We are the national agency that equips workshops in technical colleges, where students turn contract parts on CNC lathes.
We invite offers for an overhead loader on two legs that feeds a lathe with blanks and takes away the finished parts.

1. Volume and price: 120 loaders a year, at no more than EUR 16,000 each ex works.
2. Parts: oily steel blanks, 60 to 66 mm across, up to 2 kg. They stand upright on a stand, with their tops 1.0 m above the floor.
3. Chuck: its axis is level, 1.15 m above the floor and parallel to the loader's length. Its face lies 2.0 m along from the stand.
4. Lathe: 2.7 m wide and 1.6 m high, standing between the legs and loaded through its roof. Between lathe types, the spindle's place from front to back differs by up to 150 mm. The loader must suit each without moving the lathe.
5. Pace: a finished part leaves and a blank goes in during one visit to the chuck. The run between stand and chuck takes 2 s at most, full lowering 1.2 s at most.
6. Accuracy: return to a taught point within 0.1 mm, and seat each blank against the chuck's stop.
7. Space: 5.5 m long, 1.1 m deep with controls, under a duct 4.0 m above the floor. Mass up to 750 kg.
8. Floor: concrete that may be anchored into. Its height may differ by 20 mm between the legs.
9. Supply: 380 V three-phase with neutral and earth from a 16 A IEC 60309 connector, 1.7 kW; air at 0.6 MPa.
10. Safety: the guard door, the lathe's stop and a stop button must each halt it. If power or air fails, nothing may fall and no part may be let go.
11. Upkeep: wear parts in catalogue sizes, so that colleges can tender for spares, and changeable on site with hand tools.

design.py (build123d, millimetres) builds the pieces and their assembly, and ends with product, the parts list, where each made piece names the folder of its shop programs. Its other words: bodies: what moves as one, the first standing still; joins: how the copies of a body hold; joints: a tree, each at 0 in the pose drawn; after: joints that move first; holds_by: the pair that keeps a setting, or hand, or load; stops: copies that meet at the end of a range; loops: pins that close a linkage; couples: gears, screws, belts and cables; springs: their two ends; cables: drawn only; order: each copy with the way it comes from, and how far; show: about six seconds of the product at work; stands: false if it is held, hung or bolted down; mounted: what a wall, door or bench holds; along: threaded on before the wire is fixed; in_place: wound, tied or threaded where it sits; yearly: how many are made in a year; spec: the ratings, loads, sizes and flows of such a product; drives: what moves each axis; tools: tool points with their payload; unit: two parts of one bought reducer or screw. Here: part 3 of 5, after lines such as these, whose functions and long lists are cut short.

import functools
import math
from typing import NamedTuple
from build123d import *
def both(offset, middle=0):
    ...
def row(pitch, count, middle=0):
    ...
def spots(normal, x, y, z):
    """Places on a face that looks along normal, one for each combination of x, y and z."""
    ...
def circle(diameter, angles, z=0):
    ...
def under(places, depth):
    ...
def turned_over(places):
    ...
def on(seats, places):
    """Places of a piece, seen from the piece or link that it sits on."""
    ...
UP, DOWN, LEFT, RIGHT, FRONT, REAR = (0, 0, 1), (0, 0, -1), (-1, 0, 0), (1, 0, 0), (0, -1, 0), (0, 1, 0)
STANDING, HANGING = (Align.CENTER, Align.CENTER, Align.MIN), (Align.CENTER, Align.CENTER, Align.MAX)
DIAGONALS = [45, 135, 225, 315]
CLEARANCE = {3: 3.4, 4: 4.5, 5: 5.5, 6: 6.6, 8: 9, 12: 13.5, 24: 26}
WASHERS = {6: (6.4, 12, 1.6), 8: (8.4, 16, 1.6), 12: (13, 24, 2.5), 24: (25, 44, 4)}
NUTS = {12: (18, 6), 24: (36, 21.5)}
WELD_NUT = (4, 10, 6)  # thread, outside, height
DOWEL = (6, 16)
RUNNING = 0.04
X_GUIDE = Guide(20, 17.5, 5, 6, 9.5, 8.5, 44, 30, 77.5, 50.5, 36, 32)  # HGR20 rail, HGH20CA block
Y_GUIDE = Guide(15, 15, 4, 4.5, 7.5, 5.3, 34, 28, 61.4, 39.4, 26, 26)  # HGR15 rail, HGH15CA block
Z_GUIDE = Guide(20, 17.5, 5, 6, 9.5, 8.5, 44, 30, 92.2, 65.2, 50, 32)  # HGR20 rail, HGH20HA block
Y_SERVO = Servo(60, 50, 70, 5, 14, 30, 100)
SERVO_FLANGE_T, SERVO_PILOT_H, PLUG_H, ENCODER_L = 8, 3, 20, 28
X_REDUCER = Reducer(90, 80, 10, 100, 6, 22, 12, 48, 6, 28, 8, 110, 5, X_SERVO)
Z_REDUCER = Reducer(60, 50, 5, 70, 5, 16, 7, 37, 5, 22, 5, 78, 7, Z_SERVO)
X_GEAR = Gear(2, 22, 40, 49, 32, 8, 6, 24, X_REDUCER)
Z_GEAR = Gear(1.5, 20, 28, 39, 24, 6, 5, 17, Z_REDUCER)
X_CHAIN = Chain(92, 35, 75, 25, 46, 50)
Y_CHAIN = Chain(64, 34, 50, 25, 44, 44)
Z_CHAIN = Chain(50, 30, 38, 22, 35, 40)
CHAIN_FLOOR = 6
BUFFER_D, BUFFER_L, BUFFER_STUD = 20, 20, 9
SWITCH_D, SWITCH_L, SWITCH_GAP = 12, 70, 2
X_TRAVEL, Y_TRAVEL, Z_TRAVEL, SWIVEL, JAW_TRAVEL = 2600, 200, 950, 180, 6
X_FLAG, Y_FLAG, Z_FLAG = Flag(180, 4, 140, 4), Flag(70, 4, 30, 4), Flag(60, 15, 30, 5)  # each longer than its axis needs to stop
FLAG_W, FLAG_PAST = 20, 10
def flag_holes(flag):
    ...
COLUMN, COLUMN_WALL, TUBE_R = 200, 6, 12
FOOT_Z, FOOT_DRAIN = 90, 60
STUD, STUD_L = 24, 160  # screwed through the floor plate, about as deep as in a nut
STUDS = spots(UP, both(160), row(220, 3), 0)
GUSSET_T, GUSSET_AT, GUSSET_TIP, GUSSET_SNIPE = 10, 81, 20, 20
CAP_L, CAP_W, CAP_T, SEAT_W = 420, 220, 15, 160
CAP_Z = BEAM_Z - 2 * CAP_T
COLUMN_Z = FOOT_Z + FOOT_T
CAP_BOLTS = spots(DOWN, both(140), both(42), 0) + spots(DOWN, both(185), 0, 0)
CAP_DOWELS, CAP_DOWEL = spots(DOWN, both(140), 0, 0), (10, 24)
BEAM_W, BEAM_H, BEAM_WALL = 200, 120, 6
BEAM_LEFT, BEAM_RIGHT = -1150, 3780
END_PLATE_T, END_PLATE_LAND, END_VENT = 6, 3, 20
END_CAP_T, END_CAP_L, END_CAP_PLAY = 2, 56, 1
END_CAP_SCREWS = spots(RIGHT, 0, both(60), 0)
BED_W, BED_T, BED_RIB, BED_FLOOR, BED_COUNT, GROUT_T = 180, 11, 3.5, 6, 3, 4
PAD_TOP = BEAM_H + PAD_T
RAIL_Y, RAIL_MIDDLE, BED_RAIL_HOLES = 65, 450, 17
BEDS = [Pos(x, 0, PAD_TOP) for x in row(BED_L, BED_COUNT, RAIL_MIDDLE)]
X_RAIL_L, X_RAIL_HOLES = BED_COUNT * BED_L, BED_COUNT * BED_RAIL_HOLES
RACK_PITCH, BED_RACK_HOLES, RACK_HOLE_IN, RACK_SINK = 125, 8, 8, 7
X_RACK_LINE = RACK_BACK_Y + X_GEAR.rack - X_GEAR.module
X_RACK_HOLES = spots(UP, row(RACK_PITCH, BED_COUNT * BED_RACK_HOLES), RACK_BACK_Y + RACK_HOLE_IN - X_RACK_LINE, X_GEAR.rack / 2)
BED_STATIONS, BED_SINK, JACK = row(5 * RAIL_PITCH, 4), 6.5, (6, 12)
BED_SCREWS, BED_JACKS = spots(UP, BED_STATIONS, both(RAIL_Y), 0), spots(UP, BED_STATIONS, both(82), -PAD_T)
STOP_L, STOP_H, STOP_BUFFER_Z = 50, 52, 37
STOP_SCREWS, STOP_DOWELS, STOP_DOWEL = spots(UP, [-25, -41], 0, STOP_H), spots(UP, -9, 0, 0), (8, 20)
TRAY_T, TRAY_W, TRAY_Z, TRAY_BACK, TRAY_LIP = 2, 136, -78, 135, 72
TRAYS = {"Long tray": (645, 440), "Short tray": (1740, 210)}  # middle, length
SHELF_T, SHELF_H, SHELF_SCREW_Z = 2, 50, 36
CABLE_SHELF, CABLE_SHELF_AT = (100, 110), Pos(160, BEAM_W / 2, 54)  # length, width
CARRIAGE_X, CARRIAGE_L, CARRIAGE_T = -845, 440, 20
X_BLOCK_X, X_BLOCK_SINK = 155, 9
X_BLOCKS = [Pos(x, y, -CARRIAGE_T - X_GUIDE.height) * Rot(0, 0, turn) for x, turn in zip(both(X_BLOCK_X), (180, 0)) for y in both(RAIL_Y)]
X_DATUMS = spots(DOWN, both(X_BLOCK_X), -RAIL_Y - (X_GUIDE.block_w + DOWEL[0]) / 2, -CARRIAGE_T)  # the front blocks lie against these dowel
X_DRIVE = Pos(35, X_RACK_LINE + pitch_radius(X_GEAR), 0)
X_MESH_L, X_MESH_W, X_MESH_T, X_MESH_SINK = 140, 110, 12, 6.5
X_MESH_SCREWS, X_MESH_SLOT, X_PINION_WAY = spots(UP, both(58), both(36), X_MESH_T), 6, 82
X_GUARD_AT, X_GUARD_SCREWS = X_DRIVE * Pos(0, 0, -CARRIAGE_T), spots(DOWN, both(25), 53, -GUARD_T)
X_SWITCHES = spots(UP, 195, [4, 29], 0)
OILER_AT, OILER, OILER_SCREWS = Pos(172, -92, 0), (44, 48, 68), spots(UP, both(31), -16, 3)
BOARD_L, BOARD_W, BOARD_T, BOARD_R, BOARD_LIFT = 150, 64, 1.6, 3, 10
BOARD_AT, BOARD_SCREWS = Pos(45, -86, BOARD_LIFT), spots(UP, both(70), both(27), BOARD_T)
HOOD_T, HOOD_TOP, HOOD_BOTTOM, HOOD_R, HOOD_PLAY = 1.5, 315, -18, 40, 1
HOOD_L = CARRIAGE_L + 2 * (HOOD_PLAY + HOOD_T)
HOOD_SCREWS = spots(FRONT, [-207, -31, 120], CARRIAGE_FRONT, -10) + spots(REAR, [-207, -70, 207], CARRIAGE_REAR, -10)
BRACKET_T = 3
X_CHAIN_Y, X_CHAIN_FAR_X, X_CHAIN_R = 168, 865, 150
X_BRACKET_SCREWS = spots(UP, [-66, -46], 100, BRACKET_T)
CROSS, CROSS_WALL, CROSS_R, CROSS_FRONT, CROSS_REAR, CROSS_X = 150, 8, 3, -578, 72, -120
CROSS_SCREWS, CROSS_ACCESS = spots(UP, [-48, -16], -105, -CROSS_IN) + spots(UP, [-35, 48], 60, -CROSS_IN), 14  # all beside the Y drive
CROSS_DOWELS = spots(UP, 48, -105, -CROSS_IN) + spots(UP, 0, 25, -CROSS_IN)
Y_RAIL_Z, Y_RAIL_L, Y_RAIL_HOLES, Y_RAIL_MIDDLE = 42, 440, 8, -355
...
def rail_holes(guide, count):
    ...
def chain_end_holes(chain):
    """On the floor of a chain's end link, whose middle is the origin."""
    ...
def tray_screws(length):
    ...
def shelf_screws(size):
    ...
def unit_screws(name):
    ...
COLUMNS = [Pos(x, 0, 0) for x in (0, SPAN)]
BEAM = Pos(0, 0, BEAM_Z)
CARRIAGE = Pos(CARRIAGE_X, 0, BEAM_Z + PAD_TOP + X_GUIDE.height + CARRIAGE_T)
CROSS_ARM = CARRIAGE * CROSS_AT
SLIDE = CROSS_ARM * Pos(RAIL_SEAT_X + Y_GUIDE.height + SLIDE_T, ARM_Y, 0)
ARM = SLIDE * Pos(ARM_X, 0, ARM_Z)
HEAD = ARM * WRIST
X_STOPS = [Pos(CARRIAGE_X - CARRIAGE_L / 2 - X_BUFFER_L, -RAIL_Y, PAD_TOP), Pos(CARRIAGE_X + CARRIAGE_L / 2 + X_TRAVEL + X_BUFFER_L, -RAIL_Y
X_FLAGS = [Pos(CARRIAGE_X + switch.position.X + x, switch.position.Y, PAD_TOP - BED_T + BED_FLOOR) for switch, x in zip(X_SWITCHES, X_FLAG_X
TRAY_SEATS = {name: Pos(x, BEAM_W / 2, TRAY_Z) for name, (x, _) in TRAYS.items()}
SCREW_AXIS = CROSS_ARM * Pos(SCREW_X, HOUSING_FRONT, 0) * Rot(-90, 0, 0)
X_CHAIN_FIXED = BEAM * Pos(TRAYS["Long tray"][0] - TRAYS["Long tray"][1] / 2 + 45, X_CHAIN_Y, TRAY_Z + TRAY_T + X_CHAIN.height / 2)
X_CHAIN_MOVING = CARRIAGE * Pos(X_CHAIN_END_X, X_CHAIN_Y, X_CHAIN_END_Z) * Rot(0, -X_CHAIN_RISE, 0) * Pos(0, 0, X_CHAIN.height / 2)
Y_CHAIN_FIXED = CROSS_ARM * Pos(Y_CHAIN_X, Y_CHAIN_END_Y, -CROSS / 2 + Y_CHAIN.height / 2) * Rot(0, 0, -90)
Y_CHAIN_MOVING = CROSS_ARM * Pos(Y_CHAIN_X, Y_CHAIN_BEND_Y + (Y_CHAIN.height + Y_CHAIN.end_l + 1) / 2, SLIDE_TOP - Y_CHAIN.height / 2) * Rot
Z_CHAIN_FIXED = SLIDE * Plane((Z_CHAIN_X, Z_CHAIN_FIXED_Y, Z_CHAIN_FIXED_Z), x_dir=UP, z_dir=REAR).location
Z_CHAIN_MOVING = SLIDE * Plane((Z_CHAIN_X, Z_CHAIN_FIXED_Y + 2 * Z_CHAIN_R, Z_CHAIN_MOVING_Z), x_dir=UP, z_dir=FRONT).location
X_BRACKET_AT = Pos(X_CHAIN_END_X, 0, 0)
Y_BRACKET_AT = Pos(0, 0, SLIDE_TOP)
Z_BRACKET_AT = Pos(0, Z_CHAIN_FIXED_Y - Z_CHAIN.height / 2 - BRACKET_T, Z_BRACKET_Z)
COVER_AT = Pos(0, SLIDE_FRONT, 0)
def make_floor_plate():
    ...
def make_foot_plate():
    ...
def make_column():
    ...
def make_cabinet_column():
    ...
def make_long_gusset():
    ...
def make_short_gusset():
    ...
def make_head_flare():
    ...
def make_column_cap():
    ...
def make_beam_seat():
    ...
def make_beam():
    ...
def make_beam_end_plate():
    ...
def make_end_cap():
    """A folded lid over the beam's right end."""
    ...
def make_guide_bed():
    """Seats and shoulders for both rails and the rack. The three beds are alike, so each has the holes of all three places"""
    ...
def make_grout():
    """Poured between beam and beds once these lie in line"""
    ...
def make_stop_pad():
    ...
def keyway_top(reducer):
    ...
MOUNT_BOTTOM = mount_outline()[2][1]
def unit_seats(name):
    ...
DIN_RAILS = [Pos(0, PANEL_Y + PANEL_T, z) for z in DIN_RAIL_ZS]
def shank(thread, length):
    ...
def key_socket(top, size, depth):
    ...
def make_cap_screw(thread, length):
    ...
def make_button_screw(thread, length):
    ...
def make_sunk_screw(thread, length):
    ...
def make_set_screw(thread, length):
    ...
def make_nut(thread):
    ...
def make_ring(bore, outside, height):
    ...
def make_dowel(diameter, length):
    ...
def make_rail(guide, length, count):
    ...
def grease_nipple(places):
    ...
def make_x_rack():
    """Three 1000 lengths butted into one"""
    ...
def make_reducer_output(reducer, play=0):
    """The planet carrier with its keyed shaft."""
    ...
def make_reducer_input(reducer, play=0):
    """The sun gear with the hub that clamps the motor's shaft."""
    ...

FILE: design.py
def make_reducer(reducer):
    """Mounting face at the origin: output flange, ring gear and motor adapter."""
    motor = reducer.motor
    with BuildPart() as housing:
        extrude(rounded(Plane.XY, reducer.flange, reducer.flange, WINDOW_R), 0.2 * reducer.length)
        round_bar(reducer.pilot, -reducer.pilot_h, 0)
        round_bar(reducer.flange - 3, 0, 0.6 * reducer.length)
        extrude(rounded(Plane.XY.offset(reducer.length), motor.flange, motor.flange, WINDOW_R), -0.4 * reducer.length)
        holes([Pos(0, 0, reducer.length)], motor.pilot, SERVO_PILOT_H + 1)
        holes(circle(motor.circle, DIAGONALS, reducer.length), motor.screw, 14)
        holes(turned_over(circle(reducer.circle, DIAGONALS)), reducer.screw, 13)
        add(make_reducer_output(reducer, RUNNING), mode=Mode.SUBTRACT)
        add(make_reducer_input(reducer, RUNNING), mode=Mode.SUBTRACT)
    return housing.part


def key_seat(reducer):
    return Plane((keyway_top(reducer) - 0.3, 0, -(reducer.shoulder + reducer.reach) / 2), x_dir=UP, z_dir=RIGHT).location


def make_key(reducer):
    with BuildPart() as key:
        with BuildSketch():
            SlotOverall(reducer.key_l, reducer.key)
        extrude(amount=-reducer.key)
    return key.part


SCREW_TIP = CROSS_FRONT + NOSE_SPIGOT - HOUSING_FRONT


def make_ball_screw():
    """Along z from the fixed bearings' front face, with machined ends; its ball track is left plain"""
    bearings = 2 * FIXED_BEARING[2]
    with BuildPart() as screw:
        round_bar(SCREW_D, SCREW_TIP - 1, 0)
        round_bar(FLOATING_BEARING[0], SCREW_TIP - FLOATING_BEARING[2] - 1, SCREW_END[1])
        round_bar(FIXED_BEARING[0], 0, bearings + LOCK_NUT[1] + 2)
    return screw.part


def make_ball_nut():
    with BuildPart() as nut:
        round_bar(BALL_NUT[0] - RUNNING, -BALL_NUT[1], 0)
        round_bar(BALL_NUT_FLANGE[0], 0, BALL_NUT_FLANGE[1])
        grease_nipple(spots(RIGHT, BALL_NUT_FLANGE[0] / 2 - 1, 0, BALL_NUT_FLANGE[1] / 2))
        Hole(SCREW_D / 2 + RUNNING)
        holes(BALL_NUT_SCREWS, CLEARANCE[5], BALL_NUT_FLANGE[1])
    return nut.part


def make_lock_nut():
    with BuildPart() as nut:
        round_bar(SCREW_D, 0, LOCK_NUT[1])
        with BuildSketch(Plane.XY.offset(LOCK_NUT[1])):
            RegularPolygon(LOCK_NUT[0] / 2, 6)
        extrude(amount=-LOCK_NUT[1] / 2)
        Hole(FIXED_BEARING[0] / 2)
    return nut.part


def make_coupling():
    diameter, length = COUPLING
    with BuildPart() as coupling:
        round_bar(diameter - 3, 0, length)
        round_bar(diameter, 0, 0.35 * length)
        round_bar(diameter, 0.65 * length, length)
        Hole(SCREW_END[0] / 2)
        holes([Pos(0, 0, length)], Y_SERVO.shaft, length / 2)
    return coupling.part


def make_bearing_ring(bearing, inner):
    bore, outside, width, ring = bearing
    return make_ring(bore, ring, width) if inner else make_ring(ring + 2 * RUNNING, outside, width)


def make_buffer(diameter=BUFFER_D, length=BUFFER_L, thread=6, stud=BUFFER_STUD):
    with BuildPart() as buffer:
        Cylinder(diameter / 2, length, align=STANDING)
        fillet(buffer.edges().sort_by(Axis.Z)[-1], 3)
        add(shank(thread, stud))
    return buffer.part


def make_switch():
    """Sensing face at the origin."""
    with BuildPart() as switch:
        round_bar(SWITCH_D, 0, SWITCH_L - 8)
        round_bar(SWITCH_D - 3, 0, SWITCH_L)
    return switch.part


def make_chain_end(chain):
    with BuildPart() as end:
        Box(chain.end_l, chain.width, chain.height)
        slab(both(chain.end_l / 2), both(chain.inner_w / 2), (CHAIN_FLOOR - chain.height / 2, chain.height / 2 - 2), Mode.SUBTRACT)
        holes(chain_end_holes(chain), 5, CHAIN_FLOOR)
    return end.part


def make_cable_clamp():
    """Holds the bundle that runs on from the Z chain down the arm"""
    with BuildPart() as clamp:
        Box(CLAMP_L, Z_CHAIN.width, Z_CHAIN.height)
        slab(both(CLAMP_L / 2), both(CLAMP_WAY[0] / 2), both(CLAMP_WAY[1] / 2, 0.5), Mode.SUBTRACT)
        holes(chain_end_holes(Z_CHAIN), 5, CHAIN_FLOOR)
    return clamp.part


def make_chain(chain, corners):
    """Runs from its end link at the origin along x, and bends in the x-z plane: corners lists (x, z, radius), then the last pivot."""
    start = Vector(chain.end_l / 2 + chain.height / 4, 0)
    points = [start, *(Vector(x, z) for x, z, *_ in corners)]
    with BuildLine() as path:
        for before, at, after, (_, _, radius) in zip(points, points[1:], points[2:], corners):
            way_in, way_out = (at - before).normalized(), (after - at).normalized()
            cut = radius * math.tan(math.radians(way_in.get_angle(way_out)) / 2)
            if (at - way_in * cut - start).length > 0.1:
                start = Line(start, at - way_in * cut) @ 1
            start = TangentArc(start, at + way_out * cut, tangent=way_in) @ 1
        if (points[-1] - start).length > 0.1:
            Line(start, points[-1])
    middle = Wire(path.edges())
    count = round(middle.length / chain.pitch)
    pivots = [middle @ (k / count) for k in range(count + 1)]
    links = [Plane((a + b).rotate(Axis.X, 90) / 2, x_dir=(b - a).rotate(Axis.X, 90), z_dir=FRONT).location for a, b in zip(pivots, pivots[1:])]
    step, bar = middle.length / count, (chain.height - chain.inner_h) / 2 - 1
    with BuildPart() as links_joined:
        add(make_chain_end(chain))
        for inner in (0, 1):  # outer and inner links in turn: two side plates and two cross bars
            with BuildPart(mode=Mode.PRIVATE) as link:
                with BuildSketch():
                    SlotCenterToCenter(step, chain.height - 0.6 - 0.6 * inner)
                extrude(amount=chain.width / 2 - 0.5 - 1.5 * inner, both=True)
                Box(2 * step, chain.height, chain.inner_w, mode=Mode.SUBTRACT)
                with GridLocations(0, chain.inner_h + bar, 1, 2):
                    Box(0.7 * step, bar, chain.inner_w)
            with Locations(*links[inner::2]):
                add(link.part)
    return links_joined.part


def last_pivot(chain, own_end, other_end):
    """Where a chain's last link ends, just short of its other end link."""
    at = (own_end.inverse() * other_end * Pos((chain.end_l + chain.height + 1) / 2, 0, 0)).position
    return at.X, at.Z


def x_chain_corners():
    """Its upper run leaves the moving end straight, and so rises a little toward the bend."""
    foot = (X_CHAIN_MOVING.inverse() * Pos(X_CHAIN_FAR_X, X_CHAIN_Y, X_CHAIN_FIXED.position.Z)).position
    return [(foot.X, 0, X_CHAIN_R), (foot.X, foot.Z, X_CHAIN_R), last_pivot(X_CHAIN, X_CHAIN_MOVING, X_CHAIN_FIXED)]


def y_chain_corners():
    last = last_pivot(Y_CHAIN, Y_CHAIN_FIXED, Y_CHAIN_MOVING)
    far = last[0] + last[1] / 2
    return [(far, 0, Y_CHAIN_R), (far, last[1], Y_CHAIN_R), last]


def z_chain_corners():
    last = last_pivot(Z_CHAIN, Z_CHAIN_FIXED, Z_CHAIN_MOVING)
    far = Z_CHAIN_BEND_Z + Z_CHAIN_R - Z_CHAIN_FIXED_Z
    return [(far, 0, Z_CHAIN_R), (far, last[1], Z_CHAIN_R), last]


# ---- Bought: air ----
ROTARY_PORTS = spots(REAR, both(56), ROTARY_W / 2, ROTARY_H / 2)
GRIPPER_PORTS = spots(REAR, 0, GRIPPER_D / 2 - 1, [28, 43])
FITTING = (9, 9)
VALVE_YS = row(19, 4)
OUTLET_YS = [y + side for y in VALVE_YS for side in both(4.75)][:-1]  # the nozzle's valve has one outlet


def fittings(places):
    with Locations(*places):
        Cylinder(FITTING[0] / 2, FITTING[1], align=STANDING)


def make_rotary_table(play=0):
    """The table with its hollow pinion shaft."""
    with BuildPart() as table:
        round_bar(TABLE_D, -TABLE_T, -0.5)
        round_bar(TABLE_D - 10 + 2 * play, -1, 8 + play)
        round_bar(HOLLOW + 8 + 2 * play, 0, ROTARY_H - 1 + play)
        round_bar(HOLLOW + 20 + 20 * play, 18 - play, 34 + play)
        if not play:
            Hole(HOLLOW / 2)
            holes(on(Pos(0, 0, -TABLE_T), TABLE_SCREWS), 8, 15)
            hole_and_oblong(on(Pos(0, 0, -TABLE_T), TABLE_DOWELS), TABLE_DOWEL[0], 8)
    return table.part


def make_rotary_cylinder():
    with BuildPart() as body:
        slab(both(ROTARY_L / 2), both(ROTARY_W / 2), (0, ROTARY_H))
        chamfer(body.edges().filter_by(Axis.X), 2)
        for side in (-1, 1):  # grooves with the two magnetic switches
            slab(both(ROTARY_L / 2), (side * (ROTARY_W / 2 - 3), side * ROTARY_W), both(2, ROTARY_H - 9), Mode.SUBTRACT)
        with Locations(*spots(LEFT, -ROTARY_L / 2, both(20), ROTARY_H / 2)):  # piston bore covers
            Cylinder(14, 3, align=STANDING)
        fittings(ROTARY_PORTS)
        add(make_rotary_table(RUNNING), mode=Mode.SUBTRACT)
        Hole(HOLLOW / 2)
        counterbored(ROTARY_SCREWS, 6, ROTARY_H, ROTARY_SINK)
        hole_and_oblong(on(Pos(0, 0, ROTARY_H), turned_over(ROTARY_DOWELS)), DOWEL[0], DOWEL[1] / 2)
        holes(on(Pos(ROTARY_L / 2, 0, -ROTARY_Z), DAMPER_SCREWS), 6, 12)
    return body.part


def make_damper():
    """Rod end at the origin, pushed home."""
    with BuildPart() as damper:
        round_bar(8, 0, 5)
        round_bar(12, 5, DAMPER_L - 6)
        slab(both(4), both(4), (5, DAMPER_L))
    return damper.part


def make_jaw(play=0):
    """A base jaw with its T-slide and the pin that runs in the piston's wedge."""
    near, far = (JAW_IN - JAW_TRAVEL - 1, GRIPPER_D) if play else (JAW_IN, GRIPPER_D / 2)
    with BuildPart() as jaw:
        slab((near, far), both(JAW_W / 2 + play), (GRIPPER_H - 12 - play, JAW_TOP))
        slab((near + 4, far), both(JAW_W / 2 + 2.5 + play), (GRIPPER_H - 12 - play, GRIPPER_H - 7 + play))
        if not play:
            slab(both(4.5, JAW_PIN[0]), both(4.5), (JAW_PIN[1] - 4, GRIPPER_H - 12))
            slab((0, JAW_PIN[0] + JAW_TRAVEL + 5), both(2.2), (0, JAW_PIN[1] + PISTON_TRAVEL + 3.5), Mode.SUBTRACT)
            with Locations(Pos(JAW_PIN[0], 0, JAW_PIN[1]) * Rot(90, 0, 0)):
                Cylinder(2, 6)
            holes(under(FINGER_SCREWS, FINGER_BASE - JAW_TOP), 5, 7)
    return jaw.part


def make_piston():
    """The piston with three slotted fins, the wedge that moves the jaws."""
    start, end = Vector(*JAW_PIN), Vector(JAW_PIN[0] - JAW_TRAVEL, JAW_PIN[1] + PISTON_TRAVEL)
    with BuildPart() as piston:
        round_bar(GRIPPER_BORE - 2 * RUNNING, 4 + PISTON_TRAVEL, 24)
        round_bar(10, 24, end.Y + 3)
        for angle in JAW_ANGLES:
            with BuildSketch(Plane.XZ.rotated((0, 0, angle))):
                Polygon((0, 24), (start.X + 4, 24), (start.X + 4, end.Y + 3), (0, end.Y + 3), align=None)
                SlotCenterPoint((start + end) / 2, end + (end - start) * 0.03, 4 + 2 * RUNNING, mode=Mode.SUBTRACT)
            extrude(amount=2, both=True)
    return piston.part


def make_gripper():
    with BuildPart() as body:
        Cylinder(GRIPPER_D / 2, GRIPPER_H, align=STANDING)
        chamfer(body.edges().filter_by(GeomType.CIRCLE), 1)
        fittings(GRIPPER_PORTS)
        round_bar(GRIPPER_BORE, 4, 24, Mode.SUBTRACT)
        round_bar(GRIPPER_BORE - 4, 24, GRIPPER_H - 3, Mode.SUBTRACT)
        with PolarLocations(0, len(JAW_ANGLES)):
            add(make_jaw(RUNNING), mode=Mode.SUBTRACT)
        holes(under(GRIPPER_SCREWS, -GRIPPER_H), CLEARANCE[5], GRIPPER_H)
        holes(under(GRIPPER_SCREWS, -GRIPPER_H), 9, GRIPPER_SINK)
        hole_and_oblong(turned_over(GRIPPER_DOWELS), GRIPPER_DOWEL[0], GRIPPER_DOWEL[1] / 2)
        holes(PUSHER_POSTS, POST_THREAD[0], POST_THREAD[1] + 2)
    return body.part


def make_nozzle():
    """A banjo with a push-in port on one side and the jet's tube on the other."""
    jet = Pos(0, 0, BANJO_Z) * Rot(0, 90 + NOZZLE_IN, 0)
    with BuildPart() as nozzle:
        add(shank(5, 5))
        round_bar(BANJO_D, 0, BANJO_H)
        fittings(spots(LEFT, 0, 0, BANJO_Z))
        with Locations(jet):
            Cylinder(2, NOZZLE_L, align=STANDING)
        holes([jet * Pos(0, 0, NOZZLE_L)], 2, NOZZLE_L)
        key_socket(BANJO_H, 4, 2)
    return nozzle.part


def make_manifold():
    """A base with four solenoid valves, their outlets to the left, their coils to the right and the inlet at the rear."""
    width, length, height = MANIFOLD
    with BuildPart() as manifold:
        Box(width, length, height, align=STANDING)
        for y in VALVE_YS:
            slab(both(width / 2 - 5), both(9, y), (height, height + 26))
            slab((0, width / 2 + 20), both(7.5, y), (height + 2, height + 24))
        fittings(spots(LEFT, -width / 2, OUTLET_YS, height / 2) + spots(REAR, 20, length / 2, height / 2))
        holes(MANIFOLD_SCREWS, CLEARANCE[4], height)
    return manifold.part


def make_oiler():
    width, depth, height = OILER
    with BuildPart() as oiler:
        slab(both(width / 2 + 15), both(8, OILER_SCREWS[0].position.Y), (0, 3))
        extrude(rounded(Plane.XY, width, depth, 6), height - 16)
        round_bar(26, 0, height)
        holes(OILER_SCREWS, CLEARANCE[4], 3)
    return oiler.part


def make_regulator():
    """Filter, regulator and pressure switch on a wall bracket."""
    with BuildPart() as regulator:
        slab(both(20), (0, 3), (-20, 58))
        slab(both(20), (3, 46), both(20))
        with Locations((0, AIR_PORT_Y, 0)):
            round_bar(36, -95, -20)
            round_bar(28, 20, 42)
        with Locations(*spots(REAR, 0, 46, 0)):
            Cylinder(18, 14, align=STANDING)
        fittings(spots(RIGHT, 20, AIR_PORT_Y, 0) + spots(LEFT, -20, AIR_PORT_Y, 0))
        holes(REGULATOR_SCREWS, CLEARANCE[5], 3)
    return regulator.part

def make_dump_valve():
    """Two valves in series that shut off and vent the air, with their coils below and a silencer above"""
    width, depth, height = DUMP_VALVE
    with BuildPart() as valve:
        slab(both(width / 2), (0, 3), (-height / 2, 58))
        slab(both(width / 2), (3, depth), both(height / 2))
        for x in both(width / 4):
            slab(both(DUMP_COIL[0] / 2, x), both(DUMP_COIL[1] / 2, depth / 2), (-height / 2 - DUMP_COIL[2], 0))
        with Locations((0, depth - 15, 0)):
            round_bar(14, 0, height)
        fittings(spots(LEFT, -width / 2, AIR_PORT_Y, 0) + spots(REAR, 0, depth, 0))
        holes(REGULATOR_SCREWS, CLEARANCE[5], 3)
    return valve.part


# ---- Bought: electrics ----
def unit_case(name):
    """A panel-mounted case with two lugs."""
    width, height, depth, _ = UNITS[name]
    slab(both(width / 2), (0, depth), both(height / 2))
    slab(both(12), (0, 2), both(height / 2 + 14))
    holes(unit_screws(name), CLEARANCE[4], 2)


def make_servo_drive():
    """Lies on its side in the shallow cabinet, with its plugs to the left and its fins upright."""
    width, height, depth, _ = UNITS["Servo drive"]
    with BuildPart() as drive:
        unit_case("Servo drive")
        slab((-width / 2 - PLUG_STRIP, 0), (6, depth), both(height / 2 - 10))
        for y in row(9, 5, depth / 2):
            slab((width / 4, width / 2), both(3, y), both(height / 2), Mode.SUBTRACT)
    return drive.part


def make_controller():
    width, height, depth, _ = UNITS["Controller"]
    with BuildPart() as controller:
        unit_case("Controller")
        slab(both(width / 2 - 8), (depth, depth + PLUG_STRIP), both(height / 2 - 10))
    return controller.part


def din_section():
    brim, crown, height, sheet = DIN_RAIL
    side = [(0, crown / 2), (height - sheet, crown / 2), (height - sheet, brim / 2), (height, brim / 2), (height, crown / 2 - sheet), (sheet, crown / 2 - sheet)]
    return outline(Plane.YZ, side + [(y, -z) for y, z in side[::-1]])


def make_din_rail():
    with BuildPart() as rail:  # EN 60715, 35 x 7.5
        extrude(din_section(), DIN_RAIL_L / 2, both=True)
        holes(DIN_SCREWS, CLEARANCE[4], DIN_RAIL[3])
    return rail.part


def make_module(name):
    """A stepped case that clips over the brims of the DIN rail."""
    width, height, depth, *_ = MODULES[name]
    brim, crown, rail, sheet = DIN_RAIL
    with BuildPart() as module:
        slab(both(width / 2), (rail - 3, 0.7 * depth), both(height / 2))
        slab(both(width / 2), (rail, depth), both(min(22, height / 4)))
        slab(both(width), (0, rail), both(brim / 2 - 2), Mode.SUBTRACT)
        slab(both(width), (rail - sheet, rail), both(brim / 2), Mode.SUBTRACT)
    return module.part


def make_filter():
    """Holds a mat against the louvres; a grille backs it."""
    with BuildPart() as frame:
        extrude(rounded(Plane.XY, *FILTER[:2], 4), FILTER[2])
        Box(*FILTER_MAT, align=STANDING, mode=Mode.SUBTRACT)
        for x in row(9, 8):
            slab(both(3.5, x), both(FILTER_MAT[1] / 2), (0, FILTER[2]), Mode.SUBTRACT)
        holes(FILTER_SCREWS, 4, FILTER_MAT[2])
    return frame.part


def make_filter_mat():
    with BuildPart() as mat:
        Box(*FILTER_MAT, align=STANDING)
    return mat.part


def make_fan():
    """A fan behind its filter frame."""
    front = FILTER[2]
    with BuildPart() as fan:
        extrude(rounded(Plane.XY.offset(front), FAN, FAN, 4), FAN_T)
        round_bar(FAN - 4, front, front + FAN_T, Mode.SUBTRACT)
        round_bar(32, front + 2, front + FAN_T)
        with Locations((0, 0, front + FAN_T - 1)), PolarLocations(FAN / 4 + 3, 7):
            Box(FAN / 2 - 8, 8, 2)
        add(make_filter())
    return fan.part


def make_gasket():
    """Stuck on the lid as a closed frame over the collar's edge, and drawn at its free height."""
    width, height = (size - 2 * CABINET_LIP + CABINET_T for size in (CABINET_W, CABINET_H))
    with BuildPart() as gasket:
        with BuildSketch(Plane.XZ):
            Rectangle(width + GASKET_W, height + GASKET_W)
            Rectangle(width - GASKET_W, height - GASKET_W, mode=Mode.SUBTRACT)
        extrude(amount=GASKET_H)
    return gasket.part


def make_cabinet_hinge():
    with BuildPart() as half:
        round_bar(HINGE_D, -HINGE_L, 0)
        slab((0, HINGE_OUT), (-HINGE_D - 2, -2 * CABINET_T), (-HINGE_L, 0))
        Hole(HINGE_PIN[0] / 2 + RUNNING)
    return half.part


def make_lid_hinge():
    """Its finger lands on the other half's leaf when the lid is open."""
    with BuildPart() as half:
        round_bar(HINGE_D, 0, HINGE_L)
        slab((0, HINGE_OUT), (LID_GAP - LID_RIM, LID_GAP - LID_T), (0, HINGE_L))
        with Locations(Rot(0, 0, -LID_SWING)):
            slab((-5, 0), (-HINGE_LUG, 0), (0, HINGE_L))
            slab((-5, 0), (-HINGE_LUG, -HINGE_D / 2 - 0.3), (-HINGE_L / 2, 0))
        Hole(HINGE_PIN[0] / 2)
    return half.part


def make_hinge_pin():
    with BuildPart() as pin:
        add(shank(*HINGE_PIN))
        round_bar(HINGE_D - 2, 0, 2)
    return pin.part


def latch_collar(play=0):
    """The insert's shaft and collar, with the lug that ends its quarter turn."""
    round_bar(LATCH_SHAFT + 2 * play, -LATCH_L, LATCH_HEAD[1])
    round_bar(LATCH_SHAFT + 4 + 2 * play, 1, LATCH_HEAD[1])
    slab((0, LATCH_SHAFT - 2 + 10 * play), both(1.5), (1, LATCH_HEAD[1]))


def make_latch_body():
    """The door lies under z = 0, between its head and its ring nut."""
    with BuildPart() as way:
        with PolarLocations(0, 2, angular_range=2 * LATCH_TURN):
            latch_collar(RUNNING)
        with Locations((0, 0, 1)):
            Cylinder(LATCH_SHAFT - 1.6, LATCH_HEAD[1], LATCH_TURN, align=(None, None, Align.MIN))
    with BuildPart() as body:
        round_bar(PANEL_THREAD, -LATCH_L, 0)
        round_bar(LATCH_HEAD[0], 0, LATCH_HEAD[1])
        add(way.part, mode=Mode.SUBTRACT)
    return body.part


def make_latch_insert():
    with BuildPart() as insert:
        latch_collar()
        slab(both(LATCH_SQUARE / 2), both(LATCH_SQUARE / 2), (LATCH_END, 0))
        slab(both(LATCH_SQUARE / 2), both(LATCH_SQUARE / 2), (0, LATCH_HEAD[1]), Mode.SUBTRACT)
        holes(spots(DOWN, 0, 0, LATCH_END), 5, 10)
    return insert.part


def make_latch_cam():
    """Its bevel is higher than the gasket's squeeze, and draws the lid in."""
    with BuildPart() as cam:
        with BuildSketch(Plane.XY.offset(-CAM_T)):
            with Locations(((CAM_REACH - CAM_W / 2) / 2, 0)):
                SlotOverall(CAM_REACH + CAM_W / 2, CAM_W)
        extrude(amount=CAM_T - CAM_RAMP)
        extrude(cam.faces().sort_by(Axis.Z)[-1], CAM_RAMP, taper=CAM_TAPER)
        round_bar(CAM_W - 1, -CAM_T, 0)
        slab(both(LATCH_SQUARE / 2 + 0.05), both(LATCH_SQUARE / 2 + 0.05), (-CAM_T, 0), Mode.SUBTRACT)
    return cam.part


def make_panel_device(knob, height, barrel):
    """A 22 mm device: the wall lies under z = 0, between its bezel and its ring nut."""
    with BuildPart() as device:
        round_bar(PANEL_THREAD, -barrel, height)
        round_bar(30, 0, 6)
        round_bar(knob, height - 12, height)
        fillet(device.edges().sort_by(Axis.Z)[-1], 5)
    return device.part


def make_signal_socket():
    """A round connector in a 22 mm hole"""
    with BuildPart() as socket:
        round_bar(PANEL_THREAD, -BARREL, 14)
        round_bar(28, 0, 4)
        holes([Pos(0, 0, 14)], 17, 10)
    return socket.part


def make_contact_block():
    with BuildPart() as block:
        slab(both(16), both(16), (-CABINET_T - 42, -CABINET_T))
        holes([Pos(0, 0, -CABINET_T)], PANEL_THREAD, 10)
    return block.part


def make_cable_entry():
    with BuildPart() as entry:
        extrude(rounded(Plane.XY, *ENTRY[:2], 5), ENTRY[2])
        holes(spots(UP, 0, row(LANE_PITCH, 7), ENTRY[2]), 8.2, ENTRY[2])
        holes(spots(UP, 0, SMALL_GROMMET_YS, ENTRY[2]), 4.2, ENTRY[2])
        holes(under(ENTRY_SCREWS, -ENTRY[2]), CLEARANCE[4], ENTRY[2])
    return entry.part


def make_mains_inlet():
    """IEC 60309 inlet: the earth pin is thicker and longer and lies by the key, and the socket's lid hooks on the lug"""
    (outside, inside, depth), (ring, pin, earth), (flange, base) = INLET_SHROUD, INLET_PINS, INLET_FLANGE
    floor = base + 12
    with BuildPart() as inlet:
        extrude(rounded(Plane.XY, flange, flange, 6), base)
        round_bar(INLET_INSERT[0], -INLET_INSERT[1], 0)
        round_bar(outside, 0, floor + depth)
        slab(both(3), (0, outside / 2 + 4), (base, floor + depth))
        slab(both(8), (-outside / 2 - 7, 0), (floor - 6, floor))
        round_bar(inside, floor, floor + depth, Mode.SUBTRACT)
        with Locations(*circle(ring, [162, 234, 306, 18], floor)):
            Cylinder(pin / 2, depth - 5, align=STANDING)
        with Locations(*circle(ring, [90], floor)):
            Cylinder(earth / 2, depth - 1, align=STANDING)
        holes(under(INLET_SCREWS, -base), CLEARANCE[4], base)
    return inlet.part


def make_earth_lug():
    """A ring tongue with a crimp barrel below it, DIN 46234"""
    with BuildPart() as lug:
        with BuildSketch(Plane.XZ):
            Circle(4)
            Rectangle(3, LUG_L, align=(Align.CENTER, Align.MAX))
            Circle(2.15, mode=Mode.SUBTRACT)
        extrude(amount=-LUG_T)
        with Locations((0, LUG_BARREL / 2 + 0.2, -LUG_L)):
            Cylinder(LUG_BARREL / 2, LUG_L / 2, align=STANDING)
            Cylinder(1.5, LUG_L / 2 - 2, align=STANDING, mode=Mode.SUBTRACT)
    return lug.part


# ---- Every copy's place, link by link ----
def drive_places(axis, gear, face):
    """A reducer on its mounting face, with the motor behind it and the pinion on its shaft."""
    reducer, motor = gear.reducer, gear.reducer.motor
    flange = face * Pos(0, 0, reducer.length) * Rot(0, 0, 0 if axis == "X" else 180)
    wheel = face * Pos(0, 0, -reducer.shoulder - gear.length)
    washer = turned_over([wheel * Pos(0, 0, gear.recess_depth - gear.washer_t)])
    fixed = {f"{axis} reducer": [face], f"{axis} motor": [flange], f"{axis} motor screw": on(flange, circle(motor.circle, DIAGONALS, SERVO_FLANGE_T))}
    fast = {f"{axis} rotor": [flange], f"{axis} reducer input": [face]}
    slow = {f"{axis} reducer output": [face], f"{axis} key": [face * key_seat(reducer)], f"{axis} pinion": [wheel], f"{axis} end washer": washer, f"{axis} end screw": washer}
    return fixed, fast, slow


def chain_screws(end, chain, sheet):
    return on(end, under(chain_end_holes(chain), -sheet))


X_FACE, Z_FACE = CARRIAGE * X_DRIVE * Pos(0, 0, X_MESH_T), SLIDE * Z_DRIVE * Pos(0, 0, -Z_MESH_POCKET)
X_DRIVE_FIXED, X_DRIVE_FAST, X_DRIVE_SLOW = drive_places("X", X_GEAR, X_FACE)
Z_DRIVE_FIXED, Z_DRIVE_FAST, Z_DRIVE_SLOW = drive_places("Z", Z_GEAR, Z_FACE)
X_RAILS = [BEAM * Pos(RAIL_MIDDLE, y, PAD_TOP) for y in both(RAIL_Y)]
X_RACK = BEAM * Pos(RAIL_MIDDLE, X_RACK_LINE, PAD_TOP + X_GEAR.rack / 2)
END_CAP = BEAM * Pos(BEAM_RIGHT + END_PLATE_T, 0, BEAM_H / 2)
CAPS = on(COLUMNS, [Pos(0, 0, CAP_Z)])
ENTRY_AT, INLET_AT = CABINET_AT * Pos(ENTRY_X, ENTRY_Y, CABINET_H + CABINET_T), CABINET_AT * Pos(INLET_X, INLET_Y, -CABINET_T) * Rot(180, 0, 0)
ENTRY_HOLES, LID_LATCHES = on(ENTRY_AT, ENTRY_SCREWS) + on(INLET_AT, INLET_SCREWS), on(CABINET_AT, LATCHES)
HOUSING_AT, NOSE_AT = CROSS_ARM * Pos(SCREW_X, HOUSING_FRONT, 0), CROSS_ARM * Pos(0, CROSS_FRONT, 0)
BRACKET_AT = CROSS_ARM * Pos(SCREW_X, BRACKET_Y, 0)
NUT_AT = BRACKET_AT * Pos(0, BRACKET_L / 2, 0) * Rot(-90, 0, 0)
Y_MOTOR_AT = SCREW_AXIS * Pos(0, 0, HOUSING_L) * Rot(0, 0, 90)
FIXED_BEARINGS = [SCREW_AXIS * Pos(0, 0, k * FIXED_BEARING[2]) for k in range(2)]
FLOATING_AT = SCREW_AXIS * Pos(0, 0, SCREW_TIP - FLOATING_BEARING[2] - 1)
ROTARY_AT, GRIPPERS = HEAD * Pos(0, 0, ROTARY_Z), on(HEAD, GRIPPER_SEATS)
JAWS = on(GRIPPERS, [Rot(0, 0, angle) for angle in JAW_ANGLES])
NUT_H, WASHER_T = NUTS[STUD][1], WASHERS[STUD][2]

LINKS = {
    "frame": {
        "Floor plate": COLUMNS,
        "Stud": on(COLUMNS, under(STUDS, -STUD_L - 1)),
        "Levelling nut": on(COLUMNS, under(STUDS, WASHER_T + NUT_H - FOOT_Z)),
        "Levelling washer": on(COLUMNS, under(STUDS, WASHER_T - FOOT_Z)),
        "Foot washer": on(COLUMNS, under(STUDS, -COLUMN_Z)),
        "Foot nut": on(COLUMNS, under(STUDS, -COLUMN_Z - WASHER_T)),
        "Foot plate": on(COLUMNS, [Pos(0, 0, FOOT_Z)]),
        "Cabinet column": [COLUMNS[0] * Pos(0, 0, COLUMN_Z)],
        "Column": [COLUMNS[1] * Pos(0, 0, COLUMN_Z)],
        "Long gusset": on(COLUMNS, [Rot(0, 0, turn) * Pos(COLUMN / 2, side + GUSSET_T / 2, COLUMN_Z) * Rot(90, 0, 0) for turn in (90, 270) for side in both(GUSSET_AT)]),
        "Short gusset": on(COLUMNS, [Rot(0, 0, turn) * Pos(COLUMN / 2, side + GUSSET_T / 2, COLUMN_Z) * Rot(90, 0, 0) for turn in (0, 180) for side in both(GUSSET_AT)]),
        "Head flare": on(COLUMNS, [Rot(0, 0, turn) * Pos(COLUMN / 2, side - GUSSET_T / 2, CAP_Z) * Rot(-90, 0, 0) for turn in (0, 180) for side in both(GUSSET_AT)]),
        "Column cap": CAPS,
        "Cap dowel": on(CAPS, turned_over(under(CAP_DOWELS, CAP_T - CAP_DOWEL[1] / 2))),
        "Beam washer": on(CAPS, CAP_BOLTS),
        "Beam bolt": on(CAPS, under(CAP_BOLTS, -WASHERS[12][2])),
        "Beam seat": on(CAPS, [Pos(0, 0, CAP_T)]),
        "Beam": [BEAM],
        "Beam end plate": [BEAM * Pos(x, 0, BEAM_H / 2) for x in (BEAM_LEFT - END_PLATE_T, BEAM_RIGHT)],
        "End cap": [END_CAP],
        "End cap screw": on(END_CAP, under(END_CAP_SCREWS, -END_CAP_T)),
        "Guide bed": on(BEAM, BEDS),
        "Jack screw": on(on(BEAM, BEDS), under(BED_JACKS, -JACK[1])),
        "Bed screw": on(on(BEAM, BEDS), under(BED_SCREWS, BED_SINK)),
        "Grout": [BEAM * Pos(RAIL_MIDDLE, 0, BEAM_H + GROUT_T)],
        "Stop pad": on(BEAM, X_STOPS),
        "Stop dowel": on(on(BEAM, X_STOPS), under(STOP_DOWELS, STOP_DOWEL[1] / 2)),
        "X rail": X_RAILS,
        "X rail screw": on(X_RAILS, under(rail_holes(X_GUIDE, X_RAIL_HOLES), X_GUIDE.sink)),
        "X rack": [X_RACK],
        "X rack screw": on(X_RACK, under(X_RACK_HOLES, RACK_SINK)),
        "X stop": on(BEAM, X_STOPS),
        "X stop screw": on(on(BEAM, X_STOPS), STOP_SCREWS),
        "X buffer": on(on(BEAM, X_STOPS), spots(RIGHT, 0, 0, STOP_BUFFER_Z)),
        "X flag": on(BEAM, X_FLAGS),
        "X flag screw": on(on(BEAM, X_FLAGS), under(flag_holes(X_FLAG), -X_FLAG.height)),
        **{name: [BEAM * place] for name, place in TRAY_SEATS.items()},
        "Tray screw": [place for name, (_, length) in TRAYS.items() for place in on(BEAM * TRAY_SEATS[name], tray_screws(length))],
        "Cable shelf": [BEAM * CABLE_SHELF_AT],
        "Cable shelf screw": on(BEAM * CABLE_SHELF_AT, shelf_screws(CABLE_SHELF)),
        "X chain end": [X_CHAIN_FIXED],
        "X chain end screw": chain_screws(X_CHAIN_FIXED, X_CHAIN, TRAY_T),
        "Regulator": [REGULATOR_AT],
        "Dump valve": [DUMP_VALVE_AT],
        "Regulator screw": on([REGULATOR_AT, DUMP_VALVE_AT], REGULATOR_SCREWS),
        "Cabinet": [CABINET_AT],
        "Cabinet end": [CABINET_AT * Pos(0, 0, CABINET_H)],
        "Cabinet floor": [CABINET_AT * Pos(0, 0, -CABINET_T)],
        "Lip strip": on(CABINET_AT, [Pos(0, CABINET_D, 0), Pos(0, CABINET_D, CABINET_H) * Rot(0, 180, 0)]),
        "Cabinet hinge": on(CABINET_AT, HINGES),
        "Cabinet screw": on(CABINET_AT, CABINET_SCREWS),
        "Panel standoff": on(CABINET_AT, under(PANEL_SCREWS, STANDOFF_H + PANEL_T)),
        "Mounting panel": [CABINET_AT],
        "Panel screw": on(CABINET_AT, PANEL_SCREWS),
        **{name: on(CABINET_AT, unit_seats(name)) for name in UNITS},
        "Unit screw": [place for name in UNITS for place in on(on(CABINET_AT, unit_seats(name)), unit_screws(name))],
        "DIN rail": on(CABINET_AT, DIN_RAILS),
        "DIN rail screw": on(on(CABINET_AT, DIN_RAILS), DIN_SCREWS),
        **{name: [CABINET_AT * DIN_RAILS[rail] * Pos(x, 0, 0) for x in xs] for name, (*_, rail, xs) in MODULES.items()},
        "Earth lug": on(CABINET_AT, EARTH_LUGS),
        "Earth lock washer": on(CABINET_AT, under(EARTH_HOLES, -LUG_T)),
        "Earth screw": on(CABINET_AT, under(EARTH_HOLES[:1], -LUG_T - EARTH_WASHER[2])),
        "Frame earth screw": on(CABINET_AT, under(EARTH_HOLES[1:], -LUG_T - EARTH_WASHER[2])),
        "Entry nut": under(ENTRY_HOLES, CABINET_T + WELD_NUT[2]),
        "Fan": on(CABINET_AT, FILTERS[:1]),
        "Outlet filter": on(CABINET_AT, FILTERS[1:]),
        "Filter mat": on(CABINET_AT, FILTERS),
        "Fan screw": on(CABINET_AT, FAN_SCREWS),
        "Stop button": [CABINET_AT * STOP_BUTTON],
        "Mode switch": [CABINET_AT * MODE_SWITCH],
        "Reset button": [CABINET_AT * RESET_BUTTON],
        "Signal socket": on(CABINET_AT, SOCKETS),
        "Ring nut": on(CABINET_AT, turned_over(under(PANEL_DEVICES, CABINET_T))),
        "Main switch": [CABINET_AT * MAIN_SWITCH],
        "Contact block": [CABINET_AT * MAIN_SWITCH],
        "Cable entry": [ENTRY_AT],
        "Cable entry screw": on(ENTRY_AT, under(ENTRY_SCREWS, -ENTRY[2])),
        "Mains inlet": [INLET_AT],
        "Inlet screw": on(INLET_AT, under(INLET_SCREWS, -INLET_FLANGE[1])),
    },
    "lid": {
        "Cabinet lid": [CABINET_AT * LID_AT],
        "Gasket": [CABINET_AT * LID_AT],
        "Lid hinge": on(CABINET_AT, HINGES),
        "Hinge pin": on(CABINET_AT, under(HINGES, -HINGE_L)),
        "Latch body": LID_LATCHES,
        "Latch nut": turned_over(under(LID_LATCHES, LID_T)),
        "Earth nut": on(CABINET_AT, under(LID_EARTH_HOLES, WELD_NUT[2])),
        "Lid earth lug": [CABINET_AT * LID_LUG],
        "Lid earth washer": on(CABINET_AT, under(LID_EARTH_HOLES, -LUG_T)),
        "Lid earth screw": on(CABINET_AT, under(LID_EARTH_HOLES, -LUG_T - EARTH_WASHER[2])),
    },
    "carriage": {
        "X block": on(CARRIAGE, X_BLOCKS),
        "Carriage plate": [CARRIAGE],
        "X datum pin": on(CARRIAGE, under(X_DATUMS, DOWEL[1] / 2)),
        "X block screw": on(on(CARRIAGE, X_BLOCKS), under(block_holes(X_GUIDE), X_BLOCK_SINK - CARRIAGE_T)),
        "X mesh plate": [CARRIAGE * X_DRIVE],
        "X mesh washer": on(CARRIAGE * X_DRIVE, X_MESH_SCREWS),
        "X mesh screw": on(CARRIAGE * X_DRIVE, under(X_MESH_SCREWS, -WASHERS[8][2])),
        "X reducer screw": on(CARRIAGE * X_DRIVE, under(turned_over(circle(X_REDUCER.circle, DIAGONALS)), X_MESH_SINK)),
        **X_DRIVE_FIXED,
        "X guard": [CARRIAGE * X_GUARD_AT],
        "X guard screw": on(CARRIAGE * X_GUARD_AT, X_GUARD_SCREWS),
        "X switch": on(CARRIAGE, under(X_SWITCHES, CARRIAGE_T + X_GUIDE.height + BED_T - BED_FLOOR - X_FLAG.height - SWITCH_GAP)),
        "X switch nut": on(CARRIAGE, X_SWITCHES),
        "Oiler": [CARRIAGE * OILER_AT],
        "Oiler screw": on(CARRIAGE * OILER_AT, OILER_SCREWS),
        "Board spacer": on(CARRIAGE * BOARD_AT, under(BOARD_SCREWS, BOARD_T + BOARD_LIFT)),
        "Junction board": [CARRIAGE * BOARD_AT],
        "Board screw": on(CARRIAGE * BOARD_AT, BOARD_SCREWS),
        "X chain bracket": [CARRIAGE * X_BRACKET_AT],
        "X bracket screw": on(CARRIAGE * X_BRACKET_AT, X_BRACKET_SCREWS),
        "X chain": [X_CHAIN_MOVING],
        "X chain screw": chain_screws(X_CHAIN_MOVING, X_CHAIN, BRACKET_T),
        "Hood": [CARRIAGE],
        "Hood left end": [CARRIAGE * Pos(-HOOD_L / 2, 0, 0)],
        "Hood right end": [CARRIAGE * Pos(HOOD_L / 2 - HOOD_T, 0, 0)],
        "Hood screw": on(CARRIAGE, under(HOOD_SCREWS, -HOOD_T)),
        "Cross arm": [CROSS_ARM],
        "Cross arm screw": on(CROSS_ARM, CROSS_SCREWS),
        "Cross arm dowel": on(CROSS_ARM, under(CROSS_DOWELS, DOWEL[1] + 1)),
        "Y rail": on(CROSS_ARM, Y_RAILS),
        "Y rail screw": on(on(CROSS_ARM, Y_RAILS), under(rail_holes(Y_GUIDE, Y_RAIL_HOLES), Y_GUIDE.sink)),
        "Y buffer block": [CROSS_ARM * Y_STOP],
        "Y buffer block screw": on(CROSS_ARM * Y_STOP, BLOCK_SCREWS),
        "Y buffer": on(NOSE_AT, spots(REAR, NOSE_BUFFER_X, NOSE_SPIGOT, 0)) + on(CROSS_ARM * Y_STOP, spots(RIGHT, 0, 0, BLOCK_BUFFER_Z)),
        "Y switch": on(CROSS_ARM, under(Y_SWITCHES, CROSS / 2 + SCREW_X + BRACKET_FAR - Y_FLAG.height - SWITCH_GAP)),
        "Y switch nut": on(CROSS_ARM, Y_SWITCHES),
        "Nose plate": [NOSE_AT],
        "Nose screw": on(NOSE_AT, under(NOSE_SCREWS, NOSE_SINK)),
        "Bearing housing": [HOUSING_AT],
        "Housing screw": on(HOUSING_AT, under(HOUSING_SCREWS, -CROSS_WALL)),
        "Fixed bearing outer ring": FIXED_BEARINGS,
        "Floating bearing outer ring": [FLOATING_AT],
        "Bearing cap": turned_over([SCREW_AXIS]),
        "Bearing cap screw": on(turned_over([SCREW_AXIS]), BEARING_CAP_SCREWS),
        "Y motor": [Y_MOTOR_AT],
        "Y motor screw": on(Y_MOTOR_AT, circle(Y_SERVO.circle, DIAGONALS, SERVO_FLANGE_T)),
        "Valve manifold": [CROSS_ARM * MANIFOLD_AT],
        "Manifold screw": on(CROSS_ARM * MANIFOLD_AT, MANIFOLD_SCREWS),
        "Chain shelf": [CROSS_ARM * CHAIN_SHELF_AT],
        "Chain shelf screw": on(CROSS_ARM * CHAIN_SHELF_AT, shelf_screws(CHAIN_SHELF)),
        "Y chain": [Y_CHAIN_FIXED],
        "Y chain screw": chain_screws(Y_CHAIN_FIXED, Y_CHAIN, SHELF_T),
    },
    "x rotor": X_DRIVE_FAST,
    "x pinion": X_DRIVE_SLOW,
    "y screw": {
        "Ball screw": [SCREW_AXIS],
        "Fixed bearing inner ring": FIXED_BEARINGS,
        "Floating bearing inner ring": [FLOATING_AT],
        "Lock nut": [SCREW_AXIS * Pos(0, 0, 2 * FIXED_BEARING[2])],
        "Coupling": [SCREW_AXIS * Pos(0, 0, COUPLING_Y)],
        "Y rotor": [Y_MOTOR_AT],
    },

    "slide": {
        "Y block": on(SLIDE, Y_BLOCKS),
        "Slide plate": [SLIDE],
        "Y block screw": on(on(SLIDE, Y_BLOCKS), under(block_holes(Y_GUIDE), Y_BLOCK_SINK - SLIDE_T)),
        "Y datum pin": on(SLIDE, under(Y_DATUMS, DOWEL[1] / 2)),
        "Z datum pin": on(SLIDE, under(Z_DATUMS, DOWEL[1] / 2)),
        "Nut bracket": [BRACKET_AT],
        "Tongue spacer": [BRACKET_AT * Plane((TONGUE_END, 0, 0), x_dir=REAR, z_dir=RIGHT).location],
        "Y flag": [BRACKET_AT * Y_FLAG_AT],
        "Y flag screw": on(BRACKET_AT * Y_FLAG_AT, under(flag_holes(Y_FLAG), -Y_FLAG.height)),
        "Ball nut": [NUT_AT],
        "Ball nut screw": on(NUT_AT, BALL_NUT_SCREWS),
        "Tongue screw": on(SLIDE, under(TONGUE_SCREWS, TONGUE_SINK)),
        "Z block": on(SLIDE, Z_BLOCKS),
        "Z block screw": on(on(SLIDE, Z_BLOCKS), under(block_holes(Z_GUIDE), Z_BLOCK_SINK - SLIDE_T)),
        "Z buffer block": on(SLIDE, Z_STOPS),
        "Z buffer block screw": on(on(SLIDE, Z_STOPS), BLOCK_SCREWS),
        "Z buffer": on(on(SLIDE, Z_STOPS), spots(RIGHT, 0, 0, BLOCK_BUFFER_Z)),
        "Z mesh plate": [SLIDE * Z_DRIVE],
        "Z mesh washer": on(SLIDE * Z_DRIVE, Z_MESH_SCREWS),
        "Z mesh screw": on(SLIDE * Z_DRIVE, under(Z_MESH_SCREWS, -WASHERS[6][2])),
        "Z reducer screw": on(SLIDE * Z_DRIVE, turned_over(circle(Z_REDUCER.circle, DIAGONALS, -Z_MESH_T))),
        **Z_DRIVE_FIXED,
        "Z guard": [SLIDE * Z_GUARD_AT],
        "Z guard screw": on(SLIDE * Z_GUARD_AT, Z_GUARD_SCREWS),
        "Z switch": on(SLIDE, under(Z_SWITCHES, SLIDE_T + ARM_X - FLAG_W / 2 - SWITCH_GAP)),
        "Z switch nut": on(SLIDE, Z_SWITCHES),
        "Y chain bracket": [SLIDE * Y_BRACKET_AT],
        "Y bracket screw": on(SLIDE * Y_BRACKET_AT, Y_BRACKET_SCREWS),
        "Y chain end": [Y_CHAIN_MOVING],
        "Y chain end screw": chain_screws(Y_CHAIN_MOVING, Y_CHAIN, BRACKET_T),
        "Z chain bracket": [SLIDE * Z_BRACKET_AT],
        "Z bracket screw": on(SLIDE * Z_BRACKET_AT, Z_BRACKET_SCREWS),
        "Z chain": [Z_CHAIN_FIXED],
        "Z chain screw": chain_screws(Z_CHAIN_FIXED, Z_CHAIN, BRACKET_T),
        "Z cover": [SLIDE * COVER_AT],
        "Z cover screw": on(SLIDE * COVER_AT, under(COVER_SCREWS + on(STAY_AT, STAY_HOLES), -COVER_T)),
        "Cover stay": [SLIDE * COVER_AT * STAY_AT],
        "Stay nut": on(SLIDE * COVER_AT * STAY_AT, under(STAY_HOLES, BRACKET_T + WELD_NUT[2])),
        "Stay screw": on(SLIDE * COVER_AT * STAY_AT, STAY_SCREWS),
    },
    "z rotor": Z_DRIVE_FAST,
    "z pinion": Z_DRIVE_SLOW,
    "arm": {
        "Arm": [ARM],
        "Z rail": [ARM * Z_RAIL],
        "Z rail screw": on(ARM * Z_RAIL, under(rail_holes(Z_GUIDE, Z_RAIL_HOLES), Z_GUIDE.sink)),
        "Z rack": [ARM * Z_RACK],
        "Z rack screw": on(ARM * Z_RACK, under(Z_RACK_HOLES, -ARM_WALL)),
        "Z flag": on(ARM, Z_FLAGS),
        "Z flag screw": on(on(ARM, Z_FLAGS), under(flag_holes(Z_FLAG), -Z_FLAG.height)),
        "Top plate": [ARM * Pos(0, 0, ARM_L)],
        "Top plate screw": on(ARM, under(ARM_PORTS, -ARM_L - TOP_PLATE_T)),
        "Arm chain bracket": on(ARM, ARM_BRACKETS),
        "Arm bracket screw": on(on(ARM, ARM_BRACKETS), ARM_BRACKET_SCREWS),
        "Cable clamp": [CLAMP_DOWN * Z_CHAIN_MOVING],
        "Cable clamp screw": chain_screws(CLAMP_DOWN * Z_CHAIN_MOVING, Z_CHAIN, BRACKET_T),
        "Z chain end": [Z_CHAIN_MOVING],
        "Z chain end screw": chain_screws(Z_CHAIN_MOVING, Z_CHAIN, BRACKET_T),
        "Wrist adapter": [ARM],
        "Arm dowel": on(ARM, under(ARM_DOWELS, ARM_DOWEL[1] / 2)),
        "Adapter screw": on(ARM, turned_over(under(ARM_PORTS, ADAPTER_GRIP))),
        "Air nozzle": [ARM * NOZZLE_AT],
        "Rotary cylinder": [ROTARY_AT],
        "Rotary screw": on(ROTARY_AT, under(ROTARY_SCREWS, ROTARY_SINK)),
        "Rotary dowel": on(HEAD, under(ROTARY_DOWELS, ROTARY_BACK + DOWEL[1] / 2)),
        "Damper plate": [HEAD * Pos(ROTARY_L / 2, 0, 0)],
        "Damper plate screw": on(HEAD * Pos(ROTARY_L / 2 + DAMPER_PLATE_T, 0, 0), DAMPER_SCREWS),
        "Damper": on(HEAD * Pos(DOG_D / 2, 0, 0), DAMPERS),
        "Damper nut": on(HEAD * Pos(ROTARY_L / 2 + DAMPER_PLATE_T, 0, 0), DAMPERS),
    },
    "swivel": {
        "Rotary table": [ROTARY_AT],
        "Dog": [HEAD * Pos(0, 0, MOUNT_TOP)],
        "Table dowel": on(HEAD, under(TABLE_DOWELS, MOUNT_TOP + (DOG_T + TABLE_DOWEL[1]) / 2)),
        "Twin mount": [HEAD],
        "Table screw": on(HEAD, under(TABLE_SCREWS, MOUNT_BOTTOM + MOUNT_SINK)),
        "Gripper": GRIPPERS,
        "Gripper dowel": on(GRIPPERS, under(GRIPPER_DOWELS, GRIPPER_DOWEL[1] / 2)),
        "Gripper screw": on(GRIPPERS, under(GRIPPER_SCREWS, GRIPPER_SINK - GRIPPER_H)),
        "Pusher screw": on(GRIPPERS, PUSHER_POSTS),
        "Pusher spring": on(GRIPPERS, PUSHER_POSTS),
    },
}
PLACES = {name: places for link in LINKS.values() for name, places in link.items()}
PLACES |= {"Piston": GRIPPERS, "Jaw": JAWS, "Finger": under(JAWS, -JAW_TOP), "Finger screw": on(under(JAWS, -JAW_TOP), FINGER_SCREWS)}
PLACES |= {"Pusher": on(GRIPPERS, [Pos(0, 0, PUSHER_Z) * Rot(0, 0, PUSHER_TURN)]), "Pusher pin": under(GRIPPERS, -PUSHER_PIN_Z)}
PLACES |= {"Latch insert": LID_LATCHES, "Latch cam": under(LID_LATCHES, LATCH_L), "Latch screw": turned_over(under(LID_LATCHES, LATCH_L + CAM_T))}

CAP_SCREWS = {  # ISO 4762: thread, length
    "Beam bolt": (12, 30), "X rail screw": (5, 16), "X rack screw": (6, 25), "X stop screw": (8, 65), "Regulator screw": (5, 10),
    "X block screw": (5, 16), "X mesh screw": (8, 30), "X reducer screw": (6, 16), "X motor screw": (6, 20), "Oiler screw": (4, 10),
    "X bracket screw": (5, 12), "Cross arm screw": (8, 25), "Y rail screw": (4, 16), "Y buffer block screw": (5, 30), "Nose screw": (4, 16),
    "Housing screw": (6, 20), "Bearing cap screw": (4, 16), "Y motor screw": (5, 16), "Manifold screw": (4, 30), "Y block screw": (4, 16),
    "Ball nut screw": (5, 20), "Tongue screw": (6, 25), "Z block screw": (5, 16), "Z buffer block screw": (5, 30), "Z mesh screw": (6, 40),
    "Z reducer screw": (5, 20), "Z motor screw": (5, 20), "Y bracket screw": (5, 12), "Z bracket screw": (5, 12), "Z rail screw": (5, 16),
    "Z rack screw": (5, 16), "Top plate screw": (6, 25), "Adapter screw": (6, 60), "Rotary screw": (6, 50), "Damper plate screw": (6, 16),
    "Table screw": (8, 90), "Gripper screw": (5, 60), "Finger screw": (5, 18), "Cable entry screw": (4, 20), "Stay screw": (5, 12),
    "Bed screw": (6, 16), "Inlet screw": (4, 16),
}
BUTTON_SCREWS = {  # ISO 7380
    "End cap screw": (5, 8), "Tray screw": (6, 10), "Cable shelf screw": (5, 10), "X chain end screw": (5, 8), "X chain screw": (5, 8),
    "Cabinet screw": (6, 10), "Panel screw": (5, 10), "Unit screw": (4, 6), "DIN rail screw": (4, 6), "Earth screw": (4, 6), "Fan screw": (4, 10),
    "Lid earth screw": (4, 6), "Board screw": (3, 6), "Hood screw": (4, 10), "Chain shelf screw": (5, 10), "Y chain screw": (5, 8),
    "Y chain end screw": (5, 8), "Z chain screw": (5, 8), "Z cover screw": (4, 10), "Arm bracket screw": (5, 10), "Z chain end screw": (5, 8),
    "Frame earth screw": (4, 10), "X guard screw": (4, 8), "Z guard screw": (4, 8), "Cable clamp screw": (5, 8), "Latch screw": (5, 8),
}
SUNK_SCREWS = {"X flag screw": (4, 8), "Y flag screw": (4, 12), "Z flag screw": (5, 25), "X end screw": (8, 25), "Z end screw": (5, 16)}  # ISO 10642
SCREWS = {"ISO4762": (CAP_SCREWS, make_cap_screw), "ISO7380": (BUTTON_SCREWS, make_button_screw), "ISO10642": (SUNK_SCREWS, make_sunk_screw), "ISO4026": ({"Jack screw": JACK}, make_set_screw)}


def placed(name, piece):
    return [place * piece for place in PLACES[name]]


def screws(name):
    return next(placed(name, make(*sizes[name])) for sizes, make in SCREWS.values() if name in sizes)


if __name__ == "__main__":
    assembly = Compound(children=[
        *placed("Floor plate", make_floor_plate()),  # Floor plate
        *placed("Stud", shank(STUD, STUD_L)),  # Stud
        *placed("Levelling nut", make_nut(STUD)),  # Levelling nut
        *placed("Levelling washer", make_ring(*WASHERS[STUD])),  # Levelling washer
        *placed("Foot washer", make_ring(*WASHERS[STUD])),  # Foot washer
        *placed("Foot nut", make_nut(STUD)),  # Foot nut
        *placed("Foot plate", make_foot_plate()),  # Foot plate
        *placed("Cabinet column", make_cabinet_column()),  # Cabinet column
        *placed("Column", make_column()),  # Column
        *placed("Long gusset", make_long_gusset()),  # Long gusset
        *placed("Short gusset", make_short_gusset()),  # Short gusset
        *placed("Head flare", make_head_flare()),  # Head flare
        *placed("Column cap", make_column_cap()),  # Column cap
        *placed("Cap dowel", make_dowel(*CAP_DOWEL)),  # Cap dowel
        *placed("Beam washer", make_ring(*WASHERS[12])),  # Beam washer
        *screws("Beam bolt"),  # Beam bolt
        *placed("Beam seat", make_beam_seat()),  # Beam seat
        *placed("Beam", make_beam()),  # Beam
        *placed("Beam end plate", make_beam_end_plate()),  # Beam end plate
        *placed("End cap", make_end_cap()),  # End cap
        *screws("End cap screw"),  # End cap screw
        *placed("Guide bed", make_guide_bed()),  # Guide bed
        *screws("Jack screw"),  # Jack screw
        *screws("Bed screw"),  # Bed screw
        *placed("Grout", make_grout()),  # Grout
        *placed("Stop pad", make_stop_pad()),  # Stop pad
        *placed("Stop dowel", make_dowel(*STOP_DOWEL)),  # Stop dowel
        *placed("X rail", make_rail(X_GUIDE, X_RAIL_L, X_RAIL_HOLES)),  # X rail
        *screws("X rail screw"),  # X rail screw
        *placed("X rack", make_x_rack()),  # X rack
